Hi, I've got a job for you. The fire research group at the training ground wants a tracked firefighting robot with a water nozzle, ten a year, so their crews can try out approaches without standing in front of the fire themselves. They'll drive it by radio, partly out of sight, and they maintain their own kit. It runs on their 45 mm hose with the DN40 symmetrical coupling and has to deliver 250 L/min at 6 bar, as jet or fog. The pattern can be set by hand beforehand, and the pump operator turns the water on and off. From the handset they want to aim anywhere from 5 degrees below level to 25 above, and sideways too. It must also advance with the water on, dragging charged hose behind it: count on 200 N of pull and 5 kg of hose hanging on the machine.

It has to go through an 800 mm door opening, get over sills and kerbs on the way in, and stay under 1.1 m long without the hose. Four people must be able to lift it, so keep it under 80 kg. Walking pace is enough, 4 km/h, with an hour of mixed work per charge. It gets soaked, so IP66, but it doesn't go into the flames. If the radio drops out it stops by itself, and there's a stop button on the machine. If it dies in there, they want to haul it out on a line.

Price is middle of the road: sensible bought-in units, nothing exotic. We're a small milling and turning shop, so no money for moulds or dies at ten a year, and two fitters put the whole thing together.

## Design

**What the water and the hose do to a small machine**

The jet leaves at about √(2 × 600,000 / 1,000) = 35 m/s, so the recoil is 4.17 kg/s × 35 m/s ≈ 145 N. Hose drag adds 200 N and hanging hose 50 N. The design mass is 60 kg; my sum of the groups comes nearer 69 kg. I use 60 kg for stability and 69 kg for traction. The centre of mass is estimated at 0.25 m ahead of the rear axle.

| Case | Asks | Has |
|---|---|---|
| Spraying from a stand | 88 N m about the rear axle | 60 × 9.81 × 0.25 = 147 N m |
| Advancing, water on, nozzle at −10° | 216 N m | 147 N m: it rears |
| Hauling straight | 200 + 145 + 68 N rolling = 413 N | see drives |
| Dragged out, brakes shut | 0.8 × 69 × 9.81 = 540 N, doubled for a snatch | lug rated 1,100 N |

The second line shapes the machine.

**Choices that follow**

| Question | Taken | Alternative and why it loses |
|---|---|---|
| Stop it rearing | Tail with wheels, pinned down | From 69 kg, the 80 kg limit leaves 11 kg of ballast; at the hull's nose that gives 169 + 11 × 9.81 × 0.55 = 228 N m against 216, too thin a margin. Tracks filling 1.1 m give 310 N m at 69 kg, but raise the turning moment from 69 to 124 N m |
| Aim sideways | Steer the tracks | A pan bearing must resist a sideways hose: 200 N × 0.29 m = 58 N m, more than the tilt drive gives, plus another seal |
| Reduction | 10:1 gearhead and a 32/60 spur stage | The gearhead alone gives 12 N m, 156 N per track; hauling needs 207 N |
| Water path | Hose straight on to the nozzle | A pipe through the hull brings joints and water beside the battery |

**A hull between two tracks**

Tracks 100 mm wide on 600 mm centres make 700 mm overall. The hull is 190 mm wide and holds battery, motor drivers and power parts. A box above it holds the control board, radio and camera. The nozzle stands on a 50 mm square post, with its water axis 590 mm above ground when level. A lower post would reduce the overturning moment, but the hose already clears the lid by only about 8 mm at +30°.

**Track drives**

The 400 W motors lie back to back. Each unit is 167 mm long and the gear cases are 350 mm apart, which leaves 16 mm for the leads to turn out. The spur stage also lifts the motor axis from 92 to 126.5 mm, clear of the hull floor.

- Torque: 1.27 × 18.75 × 0.94 = 22 N m, 45 N m peak.
- Pull at the 76.4 mm pitch radius: 288 N rated and 589 N peak per track, against 207 N for hauling. Turning adds 69 / 0.6 = 115 N, so turning under full drag runs above rated and below peak.
- Speed: 160 rpm × 0.48 m = 4.6 km/h.
- Bearings: peak pull and one side's weight make about 680 N, 46 mm outside the outer 6204. It sees 680 × 79 / 33 = 1.6 kN, and up to 1,060 × 23 / 33 = 0.7 kN more from the gear's tooth force. The inner one sees more, up to 680 × 46 / 33 + 1,060 × 56 / 33 = 2.7 kN; the static rating of each is about 6.6 kN.

The sprocket's 10 mm web stands 4 mm clear of the dishes on both sides, so dirt can leave.

**Running gear**

There is no suspension at walking pace. Free wheels run on sealed 6202 bearings on stub axles. The front axle sits in a slider with 27 mm of travel, pushed by an M10 screw. Full reverse torque loads the idler most: 2 × 589 = 1,180 N.

**Tilt**

A right-angle gearmotor, 30 N m, drives 40 and 56 teeth: 30 × 1.4 × 0.96 = 40 N m, 50 N m peak, at 8°/s. At 5° below level the demand is 200 N × 0.085 m drag + 50 N × 0.286 m hose + 145 N × 0.06 m recoil = 40 N m. At −10° it is 44 N m. At peak the tooth force of 1,270 N puts about 13 MPa on the polymer bush beside the gear, which the 18 mm shaft fills over 6 mm. Limit switches end the travel; a heel on the cradle arm lands 1° past +30°, and the cradle plate meets rubber buffers below −10°.

**Tail**

A ball lock pin on each side holds the tail level for kerbs or 21° down for hauling. Down, its wheels hang 2 mm above the ground at 546 mm behind the machine's middle. About them the weight resists with 60 × 9.81 × 0.54 = 318 N m against 209.

**Keeping water out**

Sponge cord lies in the rims of hull and box. Screws through wet walls have bonded seals, sealing washers or sealing thread locker; shafts have lip seals. Eight latches pull 200 N each and hold box to hull. Their preload resists 447 N m about the hull's rear edge, against about 140 N m from the turret.

**Materials and processes at ten a year**

| Pieces | Material | Process and what it asks |
|---|---|---|
| Hull and box walls, lid, beams, gear cases, turret, tail arms | Aluminium 6061-T6 | Milled; the pockets inside the hull have 6.5 mm corners for a 12 mm cutter |
| Hubs, dishes, beam spacers, motor tubes, carriers, tail bars and stubs | Aluminium 6061-T6 | Turned, then drilled |
| Floor | Aluminium 6061-T6 | Laser cut, drilled |
| Deck, battery tray, strap, limit plate | Aluminium 5052-H32 | Laser cut; tray and strap bent on 2 mm radii, limit plate anodised black and laser-marked |
| Stub axles, tilt shaft | Stainless 303 | Turned, seats ground |
| Drive shafts | Stainless 420 | Turned; seal land hardened to 50 HRC and ground |
| Gears | 42CrMo4 | Hobbed, hardened, ground |
| Controller board | FR4 | Etched and populated |

Nothing needs a mould or die. Nozzle, couplings, tracks, gearmotors, battery, drivers, latches, bearings, seals and slings are bought.

**Wiring and stopping**

The 25.6 V, 25 Ah battery feeds a 60 A fuse, isolator, contactor and two drivers. Two pluggable leads join hull and box. The stop button cuts the contactor coil, driver enables, tilt bridge and brakes by wire. A watchdog opens the return of coil and brakes and blocks the tilt bridge 0.2 s after the last good radio frame. The hose hangs free behind the nozzle's swivel.

**Assembly and service**

Tubes, spacers and uprights go on the hull sides first, then the hull closes. Battery and power parts go in from above, drives and beams from the sides. The box latches on; wheels, tracks, lid and turret follow. The battery charges in place through a rear socket. Changing it means lifting off box and turret, about 21 kg.

Four people lift the robot by 1 t round slings, 0.5 m long, that come with it: two looped round the upper front links, two shackled to the lugs. At 69 kg the front pair takes 69 × 380 / 660 = 40 kg and the rear pair 29 kg, so 15 to 20 kg each. Without slings, hands would go to the coupling, where 200 N at its hose end puts 200 × 0.286 = 57 N m on the tilt, over its 50 N m peak. The slings come off before the robot drives, or the tracks could catch them.

**Check against the brief**

| Target | Verdict |
|---|---|
| 250 L/min at 6 bar, jet and fog, DN40 | Met by the nozzle's rating; flow to be tested. The pattern is set by hand on its sleeve, and its valve is left open for the pump operator |
| Aim −5 to +25° | Range met, −10 to +30°; lowering to −5° against full drag to be tested, since it takes the whole rated 40 N m before friction; how long the gearmotor bears more must be asked of its maker |
| Aim sideways | Provided by steering; turning against a charged hose to be tested |
| Advance with 200 N drag and 5 kg hose | Missed past a sill, where someone must walk in to pin the tail down. On level ground to be tested: tipping and drive torque hold with the tail pinned down, but at −5° the tracks need a grip of 344 / 581 = 0.6 at 69 kg, and 0.8 at 60 kg. Wet concrete can give less, so ballast must be worked out within the 80 kg |
| 800 mm door | Met: 700 mm |
| Under 1.1 m | Met: 990 mm, nozzle fully down and tail up |
| Under 80 kg | Met on estimate, 60 to 69 kg without the changes below; to be weighed with them. The slings give each of four people 15 to 20 kg |
| 4 km/h | Met: 4.6 km/h |
| One hour | To be tested; it allows a 25 A average. At the drives' rated 42 A it lasts 36 minutes, so the crews must say how much of the hour is hauling |
| Sills and kerbs | To be tested, with the tail pinned up; pinned down, it keeps the nose from rising |
| IP66 | To be tested |
| Stop on radio loss, stop button | Provided; to be tested |
| Driven by radio, partly out of sight | Provided by radio and front camera; range and picture behind walls to be tested |
| Crews maintain it | To be tried with them; a battery change starts with lifting off 21 kg |
| Hauled out dead | Missed over a high sill with the tail down. Otherwise to be tested: lug estimated at 76 MPa under 1,100 N, to be proof-loaded, with 1,260 N if the changes bring the robot to 80 kg |
| Middle price | Not costed; quotes are needed for the bought units, and for the gears, hardening, grinding and laser work that leave the shop |
| Ten a year, no moulds or dies, two fitters | Met on tooling; assembly time to be tested |

The model doesn't have the changes that are still open below: its tail is pinned by hand, and it lacks the water sensor, tilt clutch, skids, heat shields and any ballast. Nor are the slings and their shackles in it yet. The trade-offs, and what must change before release, all within the 11 kg left:

- Someone must pin the tail down by hand before the robot advances with water on. Past a sill that sends a person towards the fire, so the tail must be moved from the handset, and a water sensor at the nozzle must block forward drive with water on until it is down. On a dead machine the haul line must be able to raise it, or its wheels catch on a high sill. Both needs are missed until these are worked out: a sealed drive that lowers and locks the tail, a release that the line trips, and sensors for the water and for the tail's place.
- A 500 L/min nozzle would rear it with the tail up, 290 N × 0.65 m − 50 N × 0.12 m = 183 N m against 147 at −10°, and must not be fitted. A plate on the cradle's saddle, beside the clamp that is opened to change the nozzle, gives 250 L/min at 6 bar as the limit.
- The tilt has no slip clutch, so nobody may lift or step on the coupling. Protection from overload is missed: the tilt needs a clutch that holds the 50 N m peak and slips before its gears are overloaded, with the limit switches moved to the cradle's side of it. The clutch's size and place, and what overload the gearmotor bears, are still to be worked out.
- The hull clears the ground by 80 mm, but the gear cases by only 33 mm. They could catch on rubble or a kerb's edge, so they need skids, shaped for the heights that the buyer has yet to name.
- There is no heat shield. The buyer must say how near the fire it will stand; shields for hose, tracks, leads and plastic parts follow from that heat.

design.py (build123d, millimetres) builds the pieces and their assembly, and ends with product, the parts list, where each made piece names the folder of its shop programs. Its other words: bodies: what moves as one, the first standing still; joins: how the copies of a body hold; joints: a tree, each at 0 in the pose drawn; stops: copies that meet at the end of a range; couples: gears, screws, belts and cables; followers: pushed along until they touch; rolls: how it runs on the floor; cables: drawn only; order: each copy with the way it comes from, and how far; show: about six seconds of the product at work; along: threaded on before the wire is fixed; carries: the load of its use; yearly: how many are made in a year; spec: the ratings, loads, sizes and flows of such a product; drives: what moves each axis; tools: tool points with their payload. Part 1 of 5:

FILE: design.py
"""Tracked firefighting robot with a tilting fog nozzle. The camera end is -y, the left track is +x."""

import math

from build123d import *


SIDES = (1, -1)  # left, right
FIT = 0.05  # comes off every spigot, pilot and plain journal
SLIP = 0.02  # comes off a ground seat that is assembled by hand
RING_PRESS = 0.02  # comes off the bore round a turning outer ring; a shoulder and a circlip hold it
JOURNAL_PRESS = 0.01  # k6 under a turning inner ring, which is clamped as well
LEAD = 0.5  # lead-in chamfer
POCKET_R = 6.5  # inside corners left by a 12 mm cutter

# Metric screws: pitch, tap drill, clearance hole, counterbore
PITCH = {3: 0.5, 4: 0.7, 5: 0.8, 6: 1, 8: 1.25, 10: 1.5, 12: 1.75}
CORE = {3: 2.5, 4: 3.3, 5: 4.2, 6: 5, 8: 6.8, 10: 8.5, 12: 10.2}
CLEAR = {3: 3.4, 4: 4.5, 5: 5.5, 6: 6.6, 8: 9}
COUNTERBORE = {4: 8, 5: 10, 6: 11}
SUNK_HEAD = 2.24  # ISO 10642 head, in screw diameters
DOWEL_D, DOWEL_L, DOWEL_TIGHT, DOWEL_FREE = 6, 16, 5.98, 6.02  # the pin, and the reamers for its two ends
KEYWAY = {5: (3, 2.3), 6: (3.5, 2.8)}  # DIN 6885: depth in the shaft and in the hub
KEYWAY_R, HUB_ROOT_R = 0.5, 1  # inside corners of the hardened gears

# Seals
BONDED_SEAL, BONDED_T = {4: (4.5, 7), 6: (6.7, 11), 8: (8.7, 14)}, 1  # under the head of a screw that passes a wet wall: bore and outside
SEALED_CLEAR = {4: 4.3, 8: 8.4}  # ISO 273 fine holes, which a bonded seal's lip still covers with the screw off centre
FACE_GROOVE = {1.5: (2, 1.1), 2: (3, 1.5)}  # for an O-ring's cord: width and depth
CORD_D, CORD_GROOVE = 3.5, (4, 2.3)  # sponge cord, which a hand can press shut

# Running gear
AXLE_Z, WHEEL_PITCH = 92, 170
WHEEL_Y = [WHEEL_PITCH * (k - 1.5) for k in range(4)]
IDLER_Y, DRIVE_Y = WHEEL_Y[0], WHEEL_Y[-1]
TRACK_X, TRACK_W, TRACK_BAND = 300, 100, 10
CLEATS, CLEAT_W = 50, 23
LUG_PITCH, SPROCKET_TEETH = 20, 24
LUG_H, LUG_BASE, LUG_R, LUG_W, EDGE_LUG_W = 7, 10, 4, 14, 7
TRACK_L = LUG_PITCH * SPROCKET_TEETH + 2 * (DRIVE_Y - IDLER_Y)
WHEEL_D, DISH_W, DISH_WEB, DISH_RIM, DISH_FLARE, DISH_R = 150, 32, 3.5, 3, 1.5, 8
DISH_HOLE_D, DISH_HOLE_R = 18, 50
PILOT_D, WHEEL_PCD = 45, 60
HUB_L, HUB_FLANGE_D, HUB_FLANGE_W, HUB_LIP, HUB_LIP_D = 36, 72, 18, 2, 30
WHEEL_BEARING = (15, 21.4, 35, 11)  # 6202: bore, inner ring, outside, width
HUB_CLIP = (35, 37, 1.5, 3.4)  # DIN 472: bore, groove, thickness, width
HUB_SPACER_L, AXLE_SHOULDER_D = 7, 20
HUB_RING_BORE, HUB_COLLAR_D, HUB_COLLAR_LAND = 30.5, 30, 1
HUB_SEAT = HUB_LIP - HUB_L / 2
HUB_STACK = HUB_SEAT + 2 * WHEEL_BEARING[3] + HUB_SPACER_L
HUB_CAP_D, HUB_CAP_NECK, HUB_CAP_T = 26, 3, 2.5
AXLE_SHANK_D, AXLE_BODY_D, AXLE_FLANGE_D, AXLE_FLANGE_T, AXLE_FLATS, AXLE_THREAD_L = 16, 22, 30, 8, 24, 23
AXLE_BOSS_D = 40

# Side beams, tensioners and front brackets
BEAM_X, BEAM_T, BEAM_H = 207, 15, 56
BEAM_OUT = BEAM_X + BEAM_T
BEAM_WINDOWS = [(-26, 70), (124, 36)]  # centre and length
BEAM_WINDOW_H = 34
SPANNER_GAP, SPANNER_FLOOR, BEAM_BELLY, BELLY_RAMP = (-186, -140), -20, -44, 22  # the beam dips under the tension screw's nut and head
SLIDER_T, SLIDER_NOSE, SLIDER_TAIL, GUIDE_AHEAD = 22, 38, 25, 43
AXLE_X = BEAM_OUT + SLIDER_T
TENSION_RANGE = (-10, 17)  # stretches the track by 20 mm, or slackens it by 34
TENSION_BACK_OFF = 27  # the screw leaves the slider, until its head meets the front spacer's screw
BLOCK_Y, BLOCK_L, BLOCK_H, BLOCK_SCREWS, TENSION_SCREW_L = -195, 20, 46, 30, 65
SPACER_Y, SPACER_Z, SPACER_D, SPACER_SPIGOT_D, SPIGOT_L = (-125, 33), 102, 28, 16, 4
BRACKET_Y, BRACKET_W, LINK_T = -275, 22, 12
UPRIGHT_X, UPRIGHT_T, UPRIGHT_Z, UPRIGHT_LEG_Z = 110, 16, (54, 142), (122, 205)
UPRIGHT_SCREW_Z, UPRIGHT_BOSS_Z, UPRIGHT_BOSS_D, UPRIGHT_RELIEF_D = (165, 192), 103, 20, 7
LINK_SCREW_X = (UPRIGHT_X + UPRIGHT_T / 2, BEAM_X + BEAM_T / 2)

# Track drives: 10:1 gearhead, then a spur stage
MODULE, BACKLASH = 1.5, 0.1
GEAR_TEETH, PINION_TEETH, GEARHEAD_RATIO = 60, 32, 10
DRIVE_RATIO = GEARHEAD_RATIO * GEAR_TEETH / PINION_TEETH
MOTOR_NM, MOTOR_RPM, DRIVE_EFFICIENCY = 1.27, 3000, 0.94
DRIVE_CENTRES, DRIVE_ANGLE = MODULE * (GEAR_TEETH + PINION_TEETH) / 2, 150
MOTOR_Y = DRIVE_Y + DRIVE_CENTRES * math.cos(math.radians(DRIVE_ANGLE))
MOTOR_Z = AXLE_Z + DRIVE_CENTRES * math.sin(math.radians(DRIVE_ANGLE))
CASE_T, CASE_FLOOR, CASE_R, CASE_ROOM_R, CASE_RIM_R = 32, 8, (59, 47), (48.5, 31.5), 54
CASE_X, CASE_WELL = BEAM_X - CASE_T, (80, 4)  # the floor is thinned behind the gear: diameter and depth
CASE_SCREW_ANGLES, CASE_DOWEL_ANGLES = (75, 150, -150, -75), (112, -112)
TUBE_BORE, TUBE_D, TUBE_FLANGE_D, TUBE_FLANGE_T, TUBE_SPIGOT_D, TUBE_SPIGOT_L, TUBE_PCD = 62, 70, 92, 14, 68, 9, 80
TUBE_HULL_ANGLES, TUBE_BOLT_ANGLES, TUBE_DOWEL_ANGLES, TUBE_MOUNT_ANGLES, MOUNT_GRIP = (0, 90, 180, 270), (40, -40), (78, -78), (115, -115), 12
HULL_DOWEL_ANGLES = (60, -60)  # these clock the tube in the hull, and so set the beam level
TUBE_RING, TUBE_GROOVE_D, TUBE_GROOVE_W, TUBE_GROOVE_Z = (64, 2), 64.8, 2.8, -4
MOTOR_D, GEARHEAD_L, MOTOR_L, BRAKE_L = 60, 55, 82, 30
OUTLET, OUTLET_R, OUTLET_ANGLE = (22, 7, 1), 18, -30  # the grommet in the brake's end, where the flying leads leave; the two motors' leads pass each other
CORE_D, SIGNAL_D, CORE_PITCH, CORE_BEND = 3.5, 4, 4.5, 12  # three 2.5 mm2 cores and a signal lead
MOTOR_PLUG, BRAKE_PLUG, PLUG_DEPTH = (20, 8, 22), (13, 8, 16), 6  # they pass through the tube ahead of the motor
GEARHEAD_PILOT, GEARHEAD_PCD, GEARHEAD_SHAFT_D, GEARHEAD_SHOULDER = 40, 52, 14, 6
PINION_L, PINION_W, PINION_HUB_D, PINION_RECESS_D, PINION_RECESS = 24, 16, 26, 22, 5
GEAR_X, GEAR_W, GEAR_L, GEAR_HUB_D, GEAR_HOLE_D, GEAR_HOLE_R = 191, 14, 23, 34, 18, 28.5
GEAR_LAND = (28, 1)  # bears on the inner ring alone: diameter and length
DRIVE_BEARING = (20, 28.6, 47, 14)  # 6204
CARRIER_CLIP = (47, 49.5, 1.75, 4.4)  # DIN 472
SEAL = (28, 40, 7)  # DIN 3760
SEAL_LEAD_ANGLE, SEAL_CONE_L, SEAL_MOUTH_L = 20, 4, 1  # lead-ins for the lip on the shaft, and for the rim in the carrier
SEAL_LAND, SEAL_LAND_HRC, SEAL_LAND_DEPTH = (3, 15), 50, 1.5  # the collar is hardened where the lips run
DRIVE_SPACER_L, DRIVE_SPACER_D = 19, 26
COLLAR_X = GEAR_X + GEAR_L + 2 * DRIVE_BEARING[3] + DRIVE_SPACER_L
CARRIER_SPIGOT_D, CARRIER_SPIGOT_L, CARRIER_FLANGE_D, CARRIER_FLANGE_T, CARRIER_D, CARRIER_L, CARRIER_PCD = 56, 14, 84, 8, 56, 50, 70
GEAR_KEY_L, SPROCKET_KEY_L, PINION_KEY_L = 20, 28, 16
SHAFT_CAP_D, SHAFT_CAP_T, PINION_FLOAT = 30, 6.5, 0.1
SPROCKET_D, SPROCKET_W, SPROCKET_GAP_R, SPROCKET_SEAT_R, SPROCKET_ROOT_D = 148, 10, 5, 72, 128

# Hull; heights are measured from the floor's top
HULL_Z, HULL_H, HULL_X, HULL_FRONT, HULL_REAR, HULL_T, FLOOR_T = 85, 142, 95, -298, 252, 15, 5
HULL_IN, HULL_MID, HULL_L = HULL_X - HULL_T, (HULL_FRONT + HULL_REAR) / 2, HULL_REAR - HULL_FRONT
SEAM_X = HULL_X - HULL_T / 2
END_Y = (HULL_FRONT + HULL_T / 2, HULL_REAR - HULL_T / 2)
HULL_LOOP = (2 * SEAM_X, HULL_L - HULL_T, 5)  # the gasket's groove, along the middle of the rim
PIN_D, PIN_PLAY, PIN_TAPER = 20, 0.2, ((20, 4), (15, 36), (8, 46))  # guide pins under the deck: diameter and depth of each step
FRONT_SCREW_H, REAR_SCREW_H = (9, 50, 92, 128), (9, 92, 128)
FLOOR_SCREW_Y, FLOOR_END_X = [-240 + 78 * k for k in range(6)], 40
SIDE_POCKETS = [(-258, -175, 20), (-161, -93, 30), (-79, -3, 20), (11, 68, 30), (76, 133, 20)]  # start, end, foot
SIDE_POCKET_TOP, SIDE_POCKET_DEPTH = 132, 11
FRONT_POCKET_DEPTH, FRONT_POCKET_X, FRONT_RIB = 5, 73, 6
FRONT_LOW_H, FRONT_FAN_H = (25, 63), (74, 130)
FRONT_FAN_X = (22, 37, 55)  # foot and head of the slanted ribs, foot of the outer edges
END_POCKET_W, END_POCKET_H, REAR_POCKET_DEPTH = 120, (22, 132), 10
REAR_PORT_H, REAR_PORT_X, PANEL_HOLE = 100, 42, 22.3
ISOLATOR_BODY, ISOLATOR_STEM, ISOLATOR_STUDS, ISOLATOR_RING = (52, 36), (20, 16), (13, 16), (24, 2)  # diameter and length, twice; the studs' offset and length
LATCH_Y, LATCH_Z, LATCH_HOLES, LATCH_REACH, LATCH_WIRE_D, LATCH_WIRE_H = (-168, -86, 4, 140), 181, (-8, -22), 22, 2, 7.5
KEEPER_W, KEEPER_GAP, KEEPER_HEAD, KEEPER_SCREWS = 10, 0.3, (20, 13), (5.5, 15)
KEEPER_R, KEEPER_HOOK, KEEPER_LIP, KEEPER_LEAD = 2.1, (12.5, 7), 3.5, 3.5  # the notch; the hook's reach and thickness; its lip above the seat; its lead-in
PLUG_Y, PLUG_Z, PLUG_X, PLUG_ARM = (172, 198), 187, 120, 24
PLUG_LEAN, DECK_GLANDS, GLAND_THREAD_L = 55, [(148, y - 64) for y in PLUG_Y], 8  # the leads have room to bend, and slack to be unplugged
PLUG_SAG = [((-20, 23, -27), (4, -6, -3)), ((-9, 9, -27), (5, -5, 3))]  # a lead's way under the deck: places from its gland, and headings

# Battery bay and power parts
BATTERY, BATTERY_Y = (134, 220, 120), -148
TRAY_T, TRAY_LIP, STRAP_W, STRAP_FOOT, PAD_T, PAD_SQUEEZE = 2, 24, 52, 21, 3, 0.9
STRAP_STUD_L, TRAY_WINDOW, TRAY_WINDOW_Y = 20, (96, 76), (-50, 50)
STRAP_HALF = BATTERY[1] / 2 + 0.5 + TRAY_T / 2
STRAP_H = BATTERY[2] + PAD_T - PAD_SQUEEZE + TRAY_T / 2
STRAP_HOLES = [(x, end * (STRAP_HALF + 13)) for x in (-15, 15) for end in (-1, 1)]
DRIVER, DRIVER_AT, POWER_FOOT_T = (68, 100, 30), [(s * 37, 45) for s in SIDES], 5
DRIVER_HOLES = [(x, y) for x in (-27, 27) for y in (-44, 44)]
CONTACTOR_AT, SHUNT_AT, FUSE_AT, CONTROL_FUSE_AT, CHARGE_FUSE_AT = (-38, 120), (-38, 153), (38, 108), (38, 131), (38, 154)
FOOT_HOLES = [(-27, 0), (27, 0)]

# Upper box
DECK_Z, DECK_T = HULL_Z + HULL_H, 4
BOX_Z, BOX_H, BOX_W, BOX_L, BOX_Y, BOX_T, BOX_R = DECK_Z + DECK_T, 95, 340, 535, -52.5, 10, 8
RELIEF_H, RELIEF_DEPTH, RELIEF_RIB, RELIEF_R = (14, 80), 4, 7, 4.5
SIDE_RELIEF, END_RELIEF = (4, 55, 152, 255), (48, 100, 152)  # start, tips of the rounded pockets, end
SIDE_BAYS, SIDE_BAY, SIDE_BAY_H, SIDE_BAY_DEPTH = 4, 120, (17, 78), 3  # lightening pockets inside
LID_SCREW_H = 89
SIDE_LID_SCREWS, END_LID_SCREWS = [50 * (k - 4.5) for k in range(10)], [52 * (k - 1.5) for k in range(4)]
SIDE_DECK_SCREWS, END_DECK_SCREWS, DECK_SCREW_IN = [100 * (k - 2.5) for k in range(6)], (-130, -45, 45, 130), 3.5
REBATE, CORNER_SCREW_H, CORNER_SINK = 1.5, (8, 87), 4.2  # the end walls stand in the sides
CAMERA_H, BEZEL, BEZEL_T, BEZEL_R, BEZEL_HOLE, BEZEL_SCREWS, BEZEL_CHAMFER = 41, 66, 11, 8, 36, 48, 1.5
BEZEL_CONE = 3.5
WINDOW_D, WINDOW_T, WINDOW_RING, WINDOW_SEAT, LENS_HOLE, CAMERA_SCREWS = 42, 4, (38, 2), 5.5, 30, 52
FRONT_BAY, FRONT_BAY_X = 110, 95
PORT_H, STOP_SEAT_D, STOP_PANEL, TILT_SOCKET_X, BOX_VENT_X, AERIAL_X, AERIAL_HOLE = 47, 62, 5, 70, -70, (-128, 128), 6.5
TILT_SOCKET_HOLE, TILT_SOCKET_SEAT_D, TILT_SOCKET_PANEL = 16.2, 22, 4  # for a rear-mounted M12 socket
TILT_SOCKET_NOSE, TILT_SOCKET_TAIL, TILT_PLUG_THREAD, TILT_PLUG_L = 10, 13, 8.5, 46.5
TILT_SOCKET_SINK = BOX_T - RELIEF_DEPTH - TILT_SOCKET_PANEL
AERIAL_OUT, AERIAL_UP, AERIAL_RING = 35, 70, (8, 1.5)  # upright, a quarter wave behind the wall
LID_Z, LID_H, LID_R, LID_EDGE = BOX_Z + BOX_H, 31, 11, 10
LID_SKIN, LID_LIP_H, LID_LIP_T, LID_PLAY, LID_POCKET_R, LID_RIB_W, LID_RIB_H, LID_RIB_Y = 3, 12, 5, 0.2, 10, 14, 17, (-220, -90, 130)
LID_LOOP, LID_WASHER_T = (BOX_W - BOX_T, BOX_L - BOX_T, LID_R - BOX_T / 2), 0.8  # the cord's groove, along the middle of the walls' rim
BOARD, BOARD_AT, BOARD_HOLES, STANDOFF_H = (130, 90, 1.6), (0, 50), (120, 80), 10
HEADERS, HEADER_H = {"supply": (46, 36), "hull": (24, 36), "stop": (5, 36), "tilt": (-28, 36), "radio": (42, -36), "camera": (0, -36), "video": (-42, -36)}, 7
RADIO_AT, VIDEO_AT, MODULE_BOX, MODULE_FOOT_T = (42, -40), (-42, -40), (44, 56, 18), 4

# Turret
PLATE_Z, PLATE_T, PLATE_W, PLATE_Y, PLATE_SCREW_X = LID_Z + LID_H, 8, 150, (-238, 148), 60
PLATE_WINDOW, PLATE_WINDOW_AT = (40, 204), (27, 10)
POST_Y, POST, POST_R, POST_H, POST_SCREWS, POST_SPIGOT_D = -165, 50, 6, 122, 34, 22
YOKE_Z, YOKE_T, YOKE_X, YOKE_Y, YOKE_ARM_W = PLATE_Z + PLATE_T + POST_H, 12, 45, (-228, -100), 70
TILT_Y, TILT_Z, TILT_POSE, TILT_RANGE = -140, 530, 10, (-10, 30)
TILT_H = TILT_Z - YOKE_Z - YOKE_T
CHEEK_T, CHEEK_Y, CHEEK_TOP, CHEEK_R, CHEEK_SCREWS = 15, (-38, 40), 22, (13, 20), (-28, 30)
CHEEK_DOWELS = (-14, 16)
TILT_SHAFT_D, BUSH = 18, (18, 20, 9, 26, 1)  # bore, outside, length, flange, its thickness
TILT_END_D, TILT_CONE_L = 16, 2.5  # keyway and circlip groove pass under the seal's lip, and a cone leads it on to the land
BUFFER_Y, BUFFER = -215, (15, 20)
TILT_GEAR_TEETH, TILT_PINION_TEETH, TILT_GEAR_W, TILT_GEAR_L, TILT_HUB_D, TILT_MOTOR_NM, TILT_MOTOR_RPM = 56, 40, 14, 24, 28, 30, 1.9
TILT_CENTRES = MODULE * (TILT_GEAR_TEETH + TILT_PINION_TEETH) / 2
TILT_CASE_X, TILT_CASE_T, TILT_CASE_FLOOR, TILT_CASE_W, TILT_CASE_Y, TILT_CASE_R, TILT_COVER_T = 120, 42, 13, 104, (-52, 112), (32, 8), 3
TILT_ROOM_R, TILT_GEAR_HOLE_D, TILT_GEAR_HOLE_R = (45, 33), 18, 25
TILT_SEAL, TILT_MOTOR_RING, COVER_CORD, COVER_LAND = (18, 26, 4), (49, 1.5), 2, 1
TILT_COVER_HOLES = [(s * x, y) for s in SIDES for x, y in ((38.5, -38.5), (46.5, 45), (42, 102))]
YOKE_ARM_AT = (YOKE_Y[1] - YOKE_ARM_W / 2 - TILT_Y, TILT_H + YOKE_T / 2)  # the middle of the arm's end, behind and below the tilt axis
TILT_CASE_SCREWS, TILT_CASE_DOWELS = [[(YOKE_ARM_AT[0] + s * x, YOKE_ARM_AT[1]) for s in SIDES] for x in (15, 29)]
TILT_CASE_SINK = (12, 7)  # takes a screw's head and its seal
TILT_GEAR_Z = TILT_CASE_FLOOR + BUSH[4]
TILT_PILOT, TILT_PCD, TILT_MOTOR_SHAFT_D, TILT_KEY_L, ARM_KEY_L = 26, 40, 14, 22, 40
TILT_CLIP, PINION_CLIP = (15.2, 1, 2.2), (13.4, 1, 2.1)  # DIN 471: groove, thickness, width
BEVEL_BOX, BEVEL_Z, TILT_MOTOR_X, TILT_MOTOR_D = 56, -36, (140, 288), 62

# Cradle and nozzle: x runs back along the water axis, y up from the pivot
ARM_W, ARM_R, ARM_FRONT, ARM_Y = 57.6, 20, -93, (-6, 7)
HEEL_STOP, HEEL_REACH, HEEL_R = TILT_RANGE[1] + 1, 34, 8  # the tilt at which the heel lands on the yoke base, and how far behind the pivot
CRADLE_X, CRADLE_T, CLAMP_W, CLAMP_L, CLAMP_H, CLAMP_R, CLAMP_GAP, CLAMP_SCREW_Z, CLAMP_LUG, CLAMP_NOTCH = (-97, -43), 12, 88, 32, 41, 28, 1, 36, 14, 12
CRADLE_SCREWS = [(x, z) for x in (-84, -59) for z in (-16, 16)]
CLAMP_X, WATER_H, NECK_D, WATERWAY_D = CRADLE_X[1] - CLAMP_L / 2, 60, 56, 30
SADDLE_H = WATER_H - ARM_Y[1] - CRADLE_T
LIMIT_PLATE, LIMIT_SCREWS = (34, 28, 1), [(0, -10), (0, 10)]  # the screws pass either side of the saddle's M6 threads
VALVE_X, BALL_R, HANDLE_H, HANDLE_W, HANDLE_LEAN, VALVE_SWING = -14, 24, 115, 114, 15, 40
HANDLE_ARCH_R, HANDLE_GRIP, HANDLE_LEG, HANDLE_T, HANDLE_BRIDGE, GRIP_SCREW_AT = 110, 17, 12, 20, (60, 8), (49, 91)
NOZZLE_FRONT, BUMPER_X, SLEEVE_X, RING_X, SWIVEL_X, COUPLING_X, HOSE_X = -233, -198, -130, -92, 75, (160, 194, 226), 292
BARREL_R, HOSE_D, HOSE_END = 27, 50, (0, 740, 402)
CHAFE_D, CHAFE_ENDS, HOSE_WAY = 53, ((0, 530, 444), (0, 670, 416)), (0, 5, -1)  # the grey sleeve on the hose
INLET_THREAD = (47.8, 2.309, 16)  # G1 1/2: diameter, pitch, length
RACE_W, RACE_H, SLEEVE_RACE_X, SWIVEL_RACE_X = 4, 2, -150, 85  # the ribs that keep sleeve and swivel on
FERRULE_CRIMPS = (252, 274)

# Tail: pinned up to climb kerbs and steps, and pinned down to drag a charged hose
TAIL_X, TAIL_T, TAIL_Y, TAIL_Z, TAIL_RAIL_H = 64, 15, 565, 140, 32
TAIL_ROOT, TAIL_ROOT_Z, TAIL_SCREW_Z = (44, 62), (120, 188), (135, 172)
TAIL_PIVOT_Y, TAIL_DROP, TAIL_HEEL, TAIL_HEEL_R, TAIL_LIFT_GAP = 285, 21, 25, 8, 0.3  # down, the wheels hang 2 mm over the ground
TAIL_PIVOT, TAIL_WASHER, TAIL_PLAY = (10, 16, 8, 13, 16, 7, 5), (10.5, 20, 2), 0.1  # ISO 7379: shoulder and thread with their lengths, head, its height, key
TAIL_PIN_D, TAIL_PIN_L, TAIL_PIN_DRAW, TAIL_LOCK_R, TAIL_LOCK_EDGE = 8, 38, 26, 70, 13
TAIL_ARM_X, TAIL_ARM_T = TAIL_X + TAIL_T + TAIL_WASHER[2] + TAIL_PLAY, TAIL_PIVOT[1] - 2 * (TAIL_WASHER[2] + TAIL_PLAY)
TAIL_ARM_OUT = TAIL_ARM_X + TAIL_ARM_T
TAIL_BAR_D, TAIL_BARS, TAIL_HORN_R = 14, [(560, 206), (455, TAIL_Z)], 10
TAIL_WINDOWS, TAIL_WINDOW_H = [(407, 64), (505, 64)], 15
TAIL_STUB_D, TAIL_STUB_L, TAIL_SPIGOT_D, TAIL_WHEEL = 30, 87, 12, (75, 32, 38, 12)
TAIL_AXLE = (12, 40, 10, 16, 18, 9, 6)  # ISO 7379
TAIL_GROOVES, TAIL_GROOVE_D, TAIL_GROOVE_W = (10, 48), 22, 10
LUG_Y, LUG_WIDTH, LUG_FOOT, LUG_RISE, LUG_ANGLE, LUG_TIP_T = 320, 32, 40, 68, 55, 6
LUG_T, LUG_KNEE, LUG_HOLES, LUG_EYE, LUG_EYE_D = 10, 33, (8, 24), 51, 16
LUG_Z = TAIL_Z + TAIL_RAIL_H / 2 + TAIL_LIFT_GAP


# ---------------------------------------------------------------- places and features

UP, DOWN = (Align.CENTER, Align.CENTER, Align.MIN), (Align.CENTER, Align.CENTER, Align.MAX)
FLIP = Rot(180, 0, 0)


def facing(x, y, z, normal):
    """A place whose z is the normal; its x is level."""
    level = (1, 0, 0) if normal[2] else (-normal[1], normal[0], 0)
    return Plane((x, y, z), x_dir=level, z_dir=normal).location


def outward(side, x, y, z, turn=0):
    """A place on the left or right, z pointing out to that side and x to the rear."""
    return Plane((side * x, y, z), x_dir=(0, 1, 0), z_dir=(side, 0, 0)).location * Rot(0, 0, side * turn)


def polar(radius, angles, centre=(0, 0)):
    return [(centre[0] + radius * math.cos(math.radians(a)), centre[1] + radius * math.sin(math.radians(a))) for a in angles]


def at_height(points, z):
    return [Pos(x, y, z) for x, y in points]


def square(across, along=None):
    return [(i * across / 2, j * (along or across) / 2) for i in (-1, 1) for j in (-1, 1)]


def section(*corners, plane=Plane.XZ):
    """A closed outline; a third number on a corner is its chamfer."""
    points = []
    for k, corner in enumerate(corners):
        here = Vector(*corner[:2])
        beside = (corners[k - 1], corners[(k + 1) % len(corners)])
        points += [here + (Vector(*p[:2]) - here).normalized() * corner[2] for p in beside] if len(corner) == 3 else [here]
    with BuildSketch(plane) as outline:
        with BuildLine():
            Polyline(points, close=True)
        make_face()
    return outline.sketch


def round_corners(sketch, radius):
    """Rounds every sharp corner of the sketch being built."""
    sharp = []
    for vertex in sketch.vertices():
        ways = [e.tangent_at(end) for e in sketch.edges() for end in (0, 1) if (e @ end - Vector(vertex)).length < 1e-5]
        if len(ways) == 2 and abs(ways[0].dot(ways[1])) < 0.999:
            sharp.append(vertex)
    fillet(sharp, radius)


def belt_shape(radii, distance):
    """Two circles on the x axis with their common tangents."""
    lean = math.degrees(math.acos((radii[0] - radii[1]) / distance))
    with BuildSketch() as shape:
        Circle(radii[0])
        with Locations((distance, 0)):
            Circle(radii[1])
        Polygon(*polar(radii[0], (lean, -lean)), *polar(radii[1], (-lean, lean), (distance, 0)), align=None)
    return shape.sketch


def bent_strip(corners, thickness, radius):
    """The edge of a bent sheet, from the corners of its middle line and the inside radius."""
    with BuildSketch() as strip:
        with BuildLine():
            FilletPolyline(*corners, radius=radius + thickness / 2)
        trace(line_width=thickness)
    return strip.sketch


def spur(teeth):
    """20 degree involute teeth, the first on +x."""
    pitch, pressure = MODULE * teeth / 2, math.radians(20)
    base, tip, root = pitch * math.cos(pressure), pitch + MODULE, pitch - 1.25 * MODULE
    involute = lambda a: math.tan(a) - a
    half = lambda r: math.degrees((math.pi * MODULE - BACKLASH) / (4 * pitch) + involute(pressure) - involute(math.acos(min(base / r, 1))))
    radii = [root + (tip - root) * k / 5 for k in range(6)]
    with BuildLine() as tooth:
        Spline(*[polar(r, [-half(r)])[0] for r in radii])
        ThreePointArc(*polar(tip, (-half(tip), 0, half(tip))))
        Spline(*[polar(r, [half(r)])[0] for r in reversed(radii)])
        ThreePointArc(*polar(root, (half(root), 180 / teeth, 360 / teeth - half(root))))
    with BuildSketch() as wheel:
        add(Face(Wire([edge.rotate(Axis.Z, 360 * k / teeth) for k in range(teeth) for edge in tooth.edges()])))
    return wheel.sketch


def drilled(d, depth):
    """A plain hole down from each place."""
    Cylinder(d / 2, depth, align=DOWN, mode=Mode.SUBTRACT)


def drill_point(d, depth):
    drilled(d, depth)
    with Locations((0, 0, -depth)):
        Cone(0, d / 2, 0.3 * d, align=DOWN, mode=Mode.SUBTRACT)


def tapped(d, depth):
    """A blind thread, drilled three pitches deeper."""
    drilled(d, depth)
    drill_point(CORE[d], depth + 3 * PITCH[d])


def reamed(d, depth):
    drilled(d, depth)
    drill_point(round(d - 0.2, 1), depth + 1)


def countersunk(d, depth):
    drilled(CLEAR[d], depth)
    Cone(0, SUNK_HEAD * d / 2, SUNK_HEAD * d / 2, align=DOWN, mode=Mode.SUBTRACT)


def counterbored(d, depth, sink):
    drilled(CLEAR[d], depth)
    drilled(COUNTERBORE[d], sink)


def seat(d, depth):
    """A fitting bore with its lead-in."""
    drilled(d, depth)
    Cone(d / 2, d / 2 + LEAD, LEAD, align=DOWN, mode=Mode.SUBTRACT)


def rounded(across, along, radius):
    with BuildSketch() as outline:
        RectangleRounded(across, along, radius)
    return outline.sketch


def cord_groove(loop):
    """A groove for sponge cord along a rounded rectangle, down from each place."""
    (across, along, radius), (width, depth) = loop, CORD_GROOVE
    outer, inner = [rounded(across + way * width, along + way * width, radius + way * width / 2) for way in (1, -1)]
    add(extrude(outer - inner, depth, dir=(0, 0, -1), mode=Mode.PRIVATE), mode=Mode.SUBTRACT)


def ring_groove(bore, cord):
    """A face groove for an O-ring, down from each place."""
    width, depth = FACE_GROOVE[cord]
    add(Pos(0, 0, -depth) * make_washer(bore + cord - width, bore + cord + width, depth), mode=Mode.SUBTRACT)


def hub_keyway(bore, width, length):
    """Through a bore on the z axis, toward +x."""
    Box(bore / 2 + KEYWAY[width][1], width, 2 * length + 2, align=(Align.MIN, Align.CENTER, Align.CENTER), mode=Mode.SUBTRACT)


def key_place(d, width, z):
    """The floor of the keyway in a shaft on the z axis, toward +x."""
    return Plane((d / 2 - KEYWAY[width][0], 0, z), x_dir=(0, 0, 1), z_dir=(1, 0, 0))


def shaft_keyway(d, width, length, z):
    with BuildSketch(key_place(d, width, z)) as slot:
        SlotOverall(length, width)
    extrude(slot.sketch, width, dir=(1, 0, 0), mode=Mode.SUBTRACT)


SIXTHS, QUARTERS = range(0, 360, 60), range(45, 360, 90)
DISH_SCREWS = polar(WHEEL_PCD / 2, (90, 210, 330))  # the inner dish takes the holes between these
HUB_HOLES = polar(WHEEL_PCD / 2, range(30, 360, 60))
CASE_BOLTS, CASE_PINS, CASE_MOUNTS = [polar(TUBE_PCD / 2, angles, (DRIVE_CENTRES, 0)) for angles in (TUBE_BOLT_ANGLES, TUBE_DOWEL_ANGLES, TUBE_MOUNT_ANGLES)]
GEARHEAD_HOLES, CARRIER_HOLES = polar(GEARHEAD_PCD / 2, QUARTERS), polar(CARRIER_PCD / 2, SIXTHS)
TILT_MOTOR_HOLES = polar(TILT_PCD / 2, QUARTERS)
FLOOR_HOLES = [(s * SEAM_X, y) for s in SIDES for y in FLOOR_SCREW_Y] + [(s * FLOOR_END_X, y) for s in SIDES for y in END_Y]
DRIVER_FEET = [(cx + x, cy + y) for cx, cy in DRIVER_AT for x, y in DRIVER_HOLES]
POWER_FEET = [(cx + x, cy + y) for cx, cy in (CONTACTOR_AT, SHUNT_AT, FUSE_AT, CONTROL_FUSE_AT, CHARGE_FUSE_AT) for x, y in FOOT_HOLES]
MODULE_FEET = [(cx + x, cy + y) for cx, cy in (RADIO_AT, VIDEO_AT) for x, y in FOOT_HOLES]
BOARD_FEET = [(BOARD_AT[0] + x, BOARD_AT[1] + y) for x, y in square(*BOARD_HOLES)]
KEEPER_FEET = [(s * (HULL_X + x), y) for s in SIDES for y in LATCH_Y for x in KEEPER_SCREWS]
PIN_FEET = [(x, HULL_MID + y) for x, y in square(*[inside - PIN_D - 2 * PIN_PLAY for inside in (2 * HULL_IN, HULL_L - 2 * HULL_T)])]
STUD_FEET = [(x, BATTERY_Y + y) for x, y in STRAP_HOLES]
CORNER_HOLES = [(end * (BOX_L / 2 - BOX_T + DECK_SCREW_IN), h) for end in (-1, 1) for h in CORNER_SCREW_H]
WALL_FEET = [(s * (BOX_W / 2 - BOX_T + DECK_SCREW_IN), BOX_Y + y) for s in SIDES for y in SIDE_DECK_SCREWS]
WALL_FEET += [(x, BOX_Y + e * (BOX_L / 2 - BOX_T + DECK_SCREW_IN)) for e in (-1, 1) for x in END_DECK_SCREWS]
PLATE_HOLES = [(s * PLATE_SCREW_X, y) for s in SIDES for y in LID_RIB_Y]
CHEEK_FEET, CHEEK_PINS = [[(s * (YOKE_X - CHEEK_T / 2), TILT_Y + y) for s in SIDES for y in places] for places in (CHEEK_SCREWS, CHEEK_DOWELS)]
BUFFER_FEET = [(s * (YOKE_X - BUFFER[0] / 2), BUFFER_Y) for s in SIDES]
KEEPER_DROP = DECK_Z - (LATCH_Z + LATCH_REACH - LATCH_WIRE_D / 2)  # deck to the bail's seat
TRAY_HALF = BATTERY[0] / 2 + 0.5 + TRAY_T / 2

# Middle lines of the bent sheets
TRAY_LINE = [(-TRAY_HALF, TRAY_LIP), (-TRAY_HALF, TRAY_T / 2), (TRAY_HALF, TRAY_T / 2), (TRAY_HALF, TRAY_LIP)]
STRAP_LEG = [(STRAP_HALF, STRAP_H), (STRAP_HALF, TRAY_T / 2), (STRAP_HALF + STRAP_FOOT, TRAY_T / 2)]
STRAP_LINE = [(-y, z) for y, z in reversed(STRAP_LEG)] + STRAP_LEG


# ---------------------------------------------------------------- hull

def make_floor():
    with BuildPart() as floor:
        with BuildSketch():
            with Locations((0, HULL_MID)):
                Rectangle(2 * HULL_X, HULL_L)
        extrude(amount=FLOOR_T)
        with Locations(*[p * FLIP for p in at_height(FLOOR_HOLES, 0)]):
            countersunk(5, FLOOR_T)
        with Locations(*at_height(STUD_FEET, FLOOR_T)):
            drilled(5, FLOOR_T)  # plain, for the strap's pressed studs
        with Locations(*at_height(DRIVER_FEET + POWER_FEET, FLOOR_T)):
            drilled(4, FLOOR_T)
    return floor.part


def hull_side(plugs):
    """The left side: x to the rear, y up, the inner face on z = 0."""
    ends = (HULL_FRONT + HULL_T, HULL_REAR - HULL_T)
    motor = (MOTOR_Y, MOTOR_Z - HULL_Z)
    with BuildPart() as side:
        with BuildSketch():
            with Locations((HULL_MID, HULL_H / 2)):
                Rectangle(ends[1] - ends[0], HULL_H)
        extrude(amount=HULL_T)
        with BuildSketch():
            for start, end, foot_h in SIDE_POCKETS:
                with Locations((start, foot_h)):
                    RectangleRounded(end - start, SIDE_POCKET_TOP - foot_h, POCKET_R, align=Align.MIN)
        extrude(amount=SIDE_POCKET_DEPTH, mode=Mode.SUBTRACT)
        with Locations(facing(HULL_MID, HULL_H, HULL_T / 2, (0, 1, 0))):
            Box(HULL_L, *CORD_GROOVE, align=DOWN, mode=Mode.SUBTRACT)
        with Locations((*motor, HULL_T)):
            seat(TUBE_SPIGOT_D, HULL_T)
        with Locations(*at_height(polar(TUBE_PCD / 2, [DRIVE_ANGLE + a for a in TUBE_HULL_ANGLES], motor), HULL_T)):
            drilled(CLEAR[6], HULL_T)
        with Locations(*at_height(polar(TUBE_PCD / 2, [DRIVE_ANGLE + a for a in HULL_DOWEL_ANGLES], motor), HULL_T)):
            reamed(DOWEL_FREE, DOWEL_L / 2 + 1)
        with Locations(*[(y, SPACER_Z - HULL_Z, HULL_T) for y in SPACER_Y]):
            drilled(SEALED_CLEAR[8], HULL_T)
            seat(SPACER_SPIGOT_D, SPIGOT_L + 1)
        with Locations(*[(BRACKET_Y, z - HULL_Z, HULL_T) for z in (UPRIGHT_BOSS_Z, *UPRIGHT_SCREW_Z)]):
            drilled(8, HULL_T)
        with Locations(*[(y, LATCH_Z + up - HULL_Z, HULL_T) for y in LATCH_Y for up in LATCH_HOLES]):
            tapped(3, 8)
        if plugs:
            with Locations(*[(y, PLUG_Z - HULL_Z, HULL_T) for y in PLUG_Y]):
                drilled(16, HULL_T)  # M16 x 1.5 for the M12 panel sockets
        for x, way, heights in zip(ends, (-1, 1), (FRONT_SCREW_H, REAR_SCREW_H)):
            with Locations(*[facing(x, h, HULL_T / 2, (way, 0, 0)) for h in heights]):
                tapped(6, 14)
        with Locations(*[facing(y, 0, HULL_T / 2, (0, -1, 0)) for y in FLOOR_SCREW_Y]):
            tapped(5, 13)
    return side.part


def make_hull_side_left():
    return hull_side(plugs=True)


def make_hull_side_right():
    with BuildPart() as side:
        add(hull_side(plugs=False))
        mirror(about=Plane.XY, mode=Mode.REPLACE)
    return side.part


def hull_end(screw_heights, pocket_depth):
    """x across, y up, the inner face on z = 0."""
    with BuildPart() as end:
        with BuildSketch():
            Rectangle(2 * HULL_X, HULL_H, align=(Align.CENTER, Align.MIN))
        extrude(amount=HULL_T)
        with BuildSketch():
            with Locations((0, sum(END_POCKET_H) / 2)):
                RectangleRounded(END_POCKET_W, END_POCKET_H[1] - END_POCKET_H[0], POCKET_R)
        extrude(amount=pocket_depth, mode=Mode.SUBTRACT)
        with Locations(*[(s * SEAM_X, h, HULL_T) for s in SIDES for h in screw_heights]):
            counterbored(6, HULL_T, 7)
        with Locations(*[facing(s * FLOOR_END_X, 0, HULL_T / 2, (0, -1, 0)) for s in SIDES]):
            tapped(5, 13)
        with Locations(facing(0, HULL_H, (HULL_T - HULL_LOOP[1]) / 2, (0, 1, 0))):
            cord_groove(HULL_LOOP)
    return end.part


def make_hull_front():
    (low, high), (foot, head, edge), rib = FRONT_FAN_H, FRONT_FAN_X, FRONT_RIB / 2
    with BuildPart() as front:
        add(hull_end(FRONT_SCREW_H, FRONT_POCKET_DEPTH))
        with BuildSketch(Plane.XY.offset(HULL_T)) as pockets:
            with Locations((rib, FRONT_LOW_H[0])):
                Rectangle(FRONT_POCKET_X - rib, FRONT_LOW_H[1] - FRONT_LOW_H[0], align=Align.MIN)
            Polygon((foot + rib, low), (edge, low), (FRONT_POCKET_X, high), (head + rib, high), align=None)
            mirror(about=Plane.YZ)
            Polygon((rib - foot, low), (foot - rib, low), (head - rib, high), (rib - head, high), align=None)
            round_corners(pockets, RELIEF_R)
        extrude(amount=-FRONT_POCKET_DEPTH, mode=Mode.SUBTRACT)
    return front.part


def make_hull_rear():
    with BuildPart() as rear:
        add(hull_end(REAR_SCREW_H, REAR_POCKET_DEPTH))
        with Locations(*[(s * (TAIL_X + TAIL_T / 2), z - HULL_Z, HULL_T) for s in SIDES for z in TAIL_SCREW_Z]):
            drilled(SEALED_CLEAR[8], HULL_T)
        for x, d in ((0, ISOLATOR_STEM[0] + 0.3), (REAR_PORT_X, 16), (-REAR_PORT_X, 12)):  # isolator, charge socket, vent
            with Locations((x, REAR_PORT_H, HULL_T)):
                drilled(d, HULL_T)
    return rear.part


def make_battery_tray():
    with BuildPart() as tray:
        extrude(Plane.XZ * bent_strip(TRAY_LINE, TRAY_T, TRAY_T), BATTERY[1] / 2, both=True)
        Box(STRAP_W, 2 * (STRAP_HALF + STRAP_FOOT), TRAY_T, align=UP)
        with BuildSketch():
            with Locations(*[(0, y) for y in TRAY_WINDOW_Y]):
                RectangleRounded(*TRAY_WINDOW, POCKET_R)
        extrude(amount=TRAY_T, mode=Mode.SUBTRACT)
        with Locations(*at_height(STRAP_HOLES, TRAY_T)):
            drilled(CLEAR[5], TRAY_T)
    return tray.part


def make_battery_strap():
    with BuildPart() as strap:
        extrude(Plane.YZ * bent_strip(STRAP_LINE, TRAY_T, TRAY_T), STRAP_W / 2, both=True)
        with Locations(*at_height(STRAP_HOLES, TRAY_T)):
            drilled(CLEAR[5], TRAY_T)
    return strap.part


def make_battery_pad():
    with BuildPart() as pad:
        with BuildSketch():
            RectangleRounded(STRAP_W - 4, BATTERY[1] - 30, 4)
        extrude(amount=PAD_T)
    return pad.part


# ---------------------------------------------------------------- upper box

def make_deck():
    with BuildPart() as deck:
        with BuildSketch():
            with Locations((0, BOX_Y)):
                RectangleRounded(BOX_W, BOX_L, BOX_R)
            with Locations((0, HULL_MID)):
                RectangleRounded(2 * HULL_X, HULL_L, 2)  # its tongue closes the hull's rear
        extrude(amount=DECK_T)
        holes = [(CLEAR[4], WALL_FEET), (SEALED_CLEAR[4], KEEPER_FEET), (3, BOARD_FEET), (4, MODULE_FEET), (12.3, DECK_GLANDS), (CLEAR[6], PIN_FEET)]
        for d, points in holes:
            with Locations(*at_height(points, DECK_T)):
                drilled(d, DECK_T)
    return deck.part


def make_guide_pin():
    """Four hang under the deck, find the hull's inside corners from 6 mm off, and take the turret's sideways loads"""
    with BuildPart() as pin:
        revolve(section((0, 0), (PIN_D / 2, 0, LEAD), *[(d / 2, -depth) for d, depth in PIN_TAPER], (0, -PIN_TAPER[-1][1])))
        tapped(6, 13)
    return pin.part


def make_keeper():
    """The hook that a latch pulls on: x out from the hull's side, y up to the deck at 0."""
    (reach, below), (head_l, head_h) = KEEPER_HOOK, KEEPER_HEAD
    leg, lip, bottom, tip = LATCH_WIRE_H - KEEPER_R, LATCH_WIRE_H + KEEPER_R, -KEEPER_DROP - below, KEEPER_LIP - KEEPER_DROP
    with BuildPart() as keeper:
        with BuildSketch() as outline:
            Polygon((KEEPER_GAP, 0), (KEEPER_GAP, -KEEPER_DROP), (KEEPER_GAP + KEEPER_LEAD, bottom), (reach, bottom), (reach, tip), (lip, tip), (lip, KEEPER_R - KEEPER_DROP),
                    (leg, KEEPER_R - KEEPER_DROP), (leg, -head_h), (head_l, -head_h), (head_l, 0), align=None)
            with Locations((LATCH_WIRE_H, KEEPER_R - KEEPER_DROP)):
                Circle(KEEPER_R, mode=Mode.SUBTRACT)
            for corner, radius in (((leg, -head_h), 4), ((KEEPER_GAP + KEEPER_LEAD, bottom), 2), ((reach, bottom), 3), ((head_l, -head_h), 2)):
                fillet(outline.vertices().sort_by_distance((*corner, 0))[0], radius)
        extrude(amount=KEEPER_W / 2, both=True)
        with Locations(*[facing(x, 0, 0, (0, 1, 0)) for x in KEEPER_SCREWS]):
            tapped(4, 8.5)
    return keeper.part


def relief(stations):
    """Nested pockets whose round ends point to the middle of a wall."""
    start, *tips, end = stations
    radius, middle = (RELIEF_H[1] - RELIEF_H[0]) / 2, sum(RELIEF_H) / 2
    with BuildSketch() as pockets:
        with Locations((start, middle)):
            Rectangle(end - start, 2 * radius, align=(Align.MIN, Align.CENTER))
        for tip in tips:
            with Locations((tip + radius, middle)):
                Circle(radius + RELIEF_RIB, mode=Mode.SUBTRACT)
                Circle(radius)
                Rectangle(end - tip - radius, 2 * radius, align=(Align.MIN, Align.CENTER))
        with Locations((end, middle)):
            Rectangle(radius, 3 * radius, align=(Align.MIN, Align.CENTER), mode=Mode.SUBTRACT)
        round_corners(pockets, RELIEF_R)
        mirror(about=Plane.YZ)
    return pockets.sketch


def box_wall(length, stations, lid_screws, deck_screws, loop):
    """x along the wall, y up, the inner face on z = 0."""
    with BuildPart() as wall:
        Box(length, BOX_H, BOX_T, align=(Align.CENTER, Align.MIN, Align.MIN))
        extrude(Pos(0, 0, BOX_T) * relief(stations), RELIEF_DEPTH, dir=(0, 0, -1), mode=Mode.SUBTRACT)
        with Locations(*[(x, LID_SCREW_H, BOX_T) for x in lid_screws]):
            drilled(CLEAR[4], BOX_T)
        with Locations(*[facing(x, 0, DECK_SCREW_IN, (0, -1, 0)) for x in deck_screws]):
            tapped(4, 9.5)
        with Locations(facing(0, BOX_H, (BOX_T - loop[1]) / 2, (0, 1, 0))):
            cord_groove(loop)
    return wall.part


def make_box_side():
    with BuildPart() as wall:
        add(box_wall(BOX_L, SIDE_RELIEF, SIDE_LID_SCREWS, SIDE_DECK_SCREWS, (LID_LOOP[1], LID_LOOP[0], LID_LOOP[2])))
        corners = wall.edges().filter_by(Axis.Y).group_by(Axis.Z)[-1].sort_by(Axis.X)
        fillet([corners[0], corners[-1]], BOX_R)
        with BuildSketch():
            with Locations((0, sum(SIDE_BAY_H) / 2)):
                with GridLocations(SIDE_BAY + RELIEF_RIB, 0, SIDE_BAYS, 1):
                    RectangleRounded(SIDE_BAY, SIDE_BAY_H[1] - SIDE_BAY_H[0], POCKET_R)
        extrude(amount=SIDE_BAY_DEPTH, mode=Mode.SUBTRACT)
        with Locations(*[(end * BOX_L / 2, BOX_H / 2) for end in (-1, 1)]):
            Box(2 * BOX_T, BOX_H, REBATE, align=UP, mode=Mode.SUBTRACT)
        with Locations(*at_height(CORNER_HOLES, BOX_T)):
            counterbored(4, BOX_T, CORNER_SINK)
    return wall.part


def box_end():
    length = BOX_W - 2 * (BOX_T - REBATE)
    with BuildPart() as wall:
        add(box_wall(length, END_RELIEF, END_LID_SCREWS, END_DECK_SCREWS, LID_LOOP))
        with Locations(*[facing(s * length / 2, h, DECK_SCREW_IN, (s, 0, 0)) for s in SIDES for h in CORNER_SCREW_H]):
            tapped(4, 9.5)
    return wall.part

def make_box_front():
    with BuildPart() as wall:
        add(box_end())
        with BuildSketch():
            with Locations(*[(s * FRONT_BAY_X, sum(SIDE_BAY_H) / 2) for s in SIDES]):
                RectangleRounded(FRONT_BAY, SIDE_BAY_H[1] - SIDE_BAY_H[0], POCKET_R)
        extrude(amount=SIDE_BAY_DEPTH, mode=Mode.SUBTRACT)
        with Locations((0, CAMERA_H, BOX_T)):
            drilled(LENS_HOLE, BOX_T)
        with Locations(*[(x, CAMERA_H + y, BOX_T) for x, y in square(BEZEL_SCREWS)]):
            tapped(4, 6.2)  # blind, since they lie outside the window's ring
        with Locations(*[Pos(x, CAMERA_H + y) * FLIP for x, y in polar(CAMERA_SCREWS / 2, (0, 180))]):
            tapped(3, 6)
    return wall.part


def make_box_rear():
    with BuildPart() as wall:
        add(box_end())
        with Locations((0, PORT_H, BOX_T)):  # stop button
            drilled(STOP_SEAT_D, BOX_T - STOP_PANEL)
            drilled(PANEL_HOLE, BOX_T)
        with Locations(Pos(TILT_SOCKET_X, PORT_H) * FLIP):
            drilled(TILT_SOCKET_SEAT_D, TILT_SOCKET_SINK)
            drilled(TILT_SOCKET_HOLE, BOX_T)
        with Locations((BOX_VENT_X, PORT_H, BOX_T)):
            drilled(12, BOX_T)
        with Locations(*[(x, PORT_H, BOX_T) for x in AERIAL_X]):
            drilled(AERIAL_HOLE, BOX_T)
    return wall.part


def make_bezel():
    with BuildPart() as bezel:
        with BuildSketch():
            RectangleRounded(BEZEL, BEZEL, BEZEL_R)
            Circle(BEZEL_HOLE / 2, mode=Mode.SUBTRACT)
        extrude(amount=BEZEL_T)
        chamfer(bezel.faces().sort_by(Axis.Z)[-1].outer_wire().edges(), BEZEL_CHAMFER)
        chamfer(circle_edges(bezel, BEZEL_HOLE, BEZEL_T), BEZEL_CONE)
        with Locations(FLIP):
            drilled(WINDOW_D + 0.2, WINDOW_SEAT)
        with Locations(*at_height(square(BEZEL_SCREWS), BEZEL_T)):
            drilled(CLEAR[4], BEZEL_T)
    return bezel.part


def make_lid():
    lip = (BOX_W - 2 * (BOX_T + LID_PLAY), BOX_L - 2 * (BOX_T + LID_PLAY))
    room = (lip[0] - 2 * LID_LIP_T, lip[1] - 2 * LID_LIP_T)
    rib_z = LID_H - LID_SKIN - LID_RIB_H
    with BuildPart() as lid:
        with BuildSketch():
            RectangleRounded(BOX_W, BOX_L, LID_R)
        extrude(amount=LID_H)
        fillet(lid.edges().group_by(Axis.Z)[-1], LID_EDGE)
        with BuildSketch():
            RectangleRounded(*lip, POCKET_R)
        extrude(amount=-LID_LIP_H)
        with BuildSketch(Plane.XY.offset(rib_z)):
            RectangleRounded(*room, LID_POCKET_R)
        extrude(amount=-rib_z - LID_LIP_H, mode=Mode.SUBTRACT)
        with BuildSketch(Plane.XY.offset(rib_z)) as bays:
            Rectangle(*room)
            with Locations(*[(0, y - BOX_Y) for y in LID_RIB_Y]):
                Rectangle(BOX_W, LID_RIB_W, mode=Mode.SUBTRACT)
            round_corners(bays, LID_POCKET_R)
        extrude(amount=LID_RIB_H, mode=Mode.SUBTRACT)
        with Locations(*[(x, y - BOX_Y, LID_H) for x, y in PLATE_HOLES]):
            tapped(6, 14)
        z = LID_SCREW_H - BOX_H
        with Locations(*[facing(s * lip[0] / 2, y, z, (s, 0, 0)) for s in SIDES for y in SIDE_LID_SCREWS], *[facing(x, e * lip[1] / 2, z, (0, e, 0)) for e in (-1, 1) for x in END_LID_SCREWS]):
            drilled(4, LID_LIP_T)
    return lid.part


def make_controller_board():
    with BuildPart() as board:
        with BuildSketch():
            Rectangle(*BOARD[:2])
            with Locations(*square(*BOARD_HOLES)):
                Circle(1.6, mode=Mode.SUBTRACT)
        extrude(amount=BOARD[2])
    return board.part


# ---------------------------------------------------------------- side frames

def make_beam():
    """x to the rear, y up from the axles; the rear end closes the gear case."""
    nose, shift, travel = IDLER_Y - SLIDER_NOSE, sum(TENSION_RANGE) / 2, TENSION_RANGE[1] - TENSION_RANGE[0]
    ear, gap = [z - AXLE_Z for z in UPRIGHT_Z], SPANNER_GAP
    case = Pos(DRIVE_Y, 0) * Rot(0, 0, DRIVE_ANGLE)
    with BuildPart() as beam:
        with BuildSketch() as outline:
            with Locations(((nose + DRIVE_Y) / 2, 0)):
                SlotCenterToCenter(DRIVE_Y - nose, BEAM_H)
            with Locations((BRACKET_Y, sum(ear) / 2)):
                Rectangle(BRACKET_W, ear[1] - ear[0])
            add(case * belt_shape(CASE_R, DRIVE_CENTRES))
            Polygon((gap[0] - BELLY_RAMP, -BEAM_H / 2), (gap[0], BEAM_BELLY), (gap[1], BEAM_BELLY), (gap[1] + BELLY_RAMP, -BEAM_H / 2), align=None)
            fillet([v for v in outline.vertices() if round(v.Y, 3) in (BEAM_H / 2, -BEAM_H / 2, BEAM_BELLY) and v.X > nose + 1], POCKET_R)
            with Locations((gap[0], SPANNER_FLOOR)):
                RectangleRounded(gap[1] - gap[0], 2 * BEAM_H, POCKET_R, align=Align.MIN, mode=Mode.SUBTRACT)
            for y, d in ((IDLER_Y, AXLE_SHANK_D), (IDLER_Y - GUIDE_AHEAD, 8)):
                with Locations((y + shift, 0)):
                    SlotCenterToCenter(travel, d + 0.2, mode=Mode.SUBTRACT)
            for y, length in BEAM_WINDOWS:
                with Locations((y, 0)):
                    RectangleRounded(length, BEAM_WINDOW_H, POCKET_R, mode=Mode.SUBTRACT)
        extrude(amount=BEAM_T)
        holes = [(AXLE_SHANK_D, [(y, 0) for y in WHEEL_Y[1:3]]), (CLEAR[8], [(y, SPACER_Z - AXLE_Z) for y in SPACER_Y]), (6, [(BLOCK_Y, e * BLOCK_SCREWS / 2) for e in (-1, 1)])]
        for d, points in holes:
            with Locations(*at_height(points, BEAM_T)):
                drilled(d, BEAM_T)
        holes = [(CARRIER_SPIGOT_D, [(0, 0)]), (6, CARRIER_HOLES), (CLEAR[6], CASE_BOLTS), (CLEAR[5], polar(CASE_RIM_R, CASE_SCREW_ANGLES)), (DOWEL_FREE, polar(CASE_RIM_R, CASE_DOWEL_ANGLES))]
        for d, points in holes:
            with Locations(*[case * p for p in at_height(points, BEAM_T)]):
                drilled(d, BEAM_T)
        with Locations(*[facing(BRACKET_Y, y, BEAM_T / 2, (0, way, 0)) for y, way in zip(ear, (-1, 1))]):
            tapped(6, 15)
    return beam.part


def make_beam_spacer():
    length, spigot = BEAM_X - HULL_X, (SPACER_SPIGOT_D - FIT) / 2
    with BuildPart() as spacer:
        revolve(section((0, -SPIGOT_L), (spigot, -SPIGOT_L, LEAD), (spigot, 0), (SPACER_D / 2, 0, LEAD), (SPACER_D / 2, length, LEAD), (0, length)))
        with Locations((0, 0, length), Pos(0, 0, -SPIGOT_L) * FLIP):
            tapped(8, 22)
    return spacer.part


def make_upright():
    """x out from the hull's side, y up from the axles."""
    inner, outer = UPRIGHT_X - HULL_X, UPRIGHT_X + UPRIGHT_T - HULL_X
    (bottom, top), (heel, head) = [z - AXLE_Z for z in UPRIGHT_Z], [z - AXLE_Z for z in UPRIGHT_LEG_Z]
    with BuildPart() as upright:
        with BuildSketch() as outline:
            Polygon((inner, bottom), (outer, bottom), (outer, top), (inner, top), (inner, head), (0, head), (0, heel), (inner, heel), align=None)
            fillet(outline.vertices().sort_by_distance((inner, heel, 0))[0], RELIEF_R)
            with Locations((inner + 1, top + 1)):
                Circle(UPRIGHT_RELIEF_D / 2, mode=Mode.SUBTRACT)  # drilled corner for the link
        extrude(amount=BRACKET_W / 2, both=True)
        with Locations(*[facing(outer, z - AXLE_Z, 0, (1, 0, 0)) for z in (UPRIGHT_BOSS_Z, *UPRIGHT_SCREW_Z)]):
            drilled(CLEAR[8], outer)
        with Locations(*[facing(inner + UPRIGHT_T / 2, y, 0, (0, way, 0)) for y, way in ((bottom, -1), (top, 1))]):
            tapped(6, 15)
    return upright.part


def sleeve(bore, outside, length):
    with BuildPart() as ring:
        revolve(section((bore / 2, 0, 0.3), (outside / 2, 0, 0.3), (outside / 2, length, 0.3), (bore / 2, length, 0.3)))
    return ring.part


def make_upright_boss():
    return sleeve(CLEAR[8], UPRIGHT_BOSS_D, UPRIGHT_X - HULL_X)


def make_link():
    span = LINK_SCREW_X[1] - LINK_SCREW_X[0]
    with BuildPart() as link:
        with BuildSketch():
            RectangleRounded(span + BEAM_T, BRACKET_W, 2)
        extrude(amount=LINK_T)
        with Locations(*[(e * span / 2, 0, LINK_T) for e in (-1, 1)]):
            counterbored(6, LINK_T, 6)
    return link.part


def make_slider():
    with BuildPart() as slider:
        with BuildSketch() as outline:
            with Locations((-SLIDER_NOSE, 0)):
                Circle(BEAM_H / 2)
                Rectangle(SLIDER_NOSE + SLIDER_TAIL, BEAM_H, align=(Align.MIN, Align.CENTER))
            round_corners(outline, 4)
        extrude(amount=SLIDER_T)
        with Locations((0, 0, SLIDER_T)):
            seat(AXLE_SHANK_D, SLIDER_T)
        with Locations((-GUIDE_AHEAD, 0, SLIDER_T)):
            drilled(8, SLIDER_T)
    return slider.part


def make_tension_block():
    with BuildPart() as block:
        with BuildSketch():
            RectangleRounded(BLOCK_L, BLOCK_H, 3)
        extrude(amount=SLIDER_T)
        with Locations(*[(0, e * BLOCK_SCREWS / 2, SLIDER_T) for e in (-1, 1)]):
            counterbored(6, SLIDER_T, 6)
        with Locations(facing(BLOCK_L / 2, 0, SLIDER_T / 2, (1, 0, 0))):
            drilled(10, BLOCK_L)
    return block.part


# ---------------------------------------------------------------- wheels

AXLE_SHOULDER = TRACK_X + HUB_SEAT - AXLE_X
AXLE_END = TRACK_X + HUB_STACK - 0.5 - AXLE_X
AXLE_SHANK_L = SLIDER_T + BEAM_T - 1
AXLE_RELIEF = (9.4, 3.5)
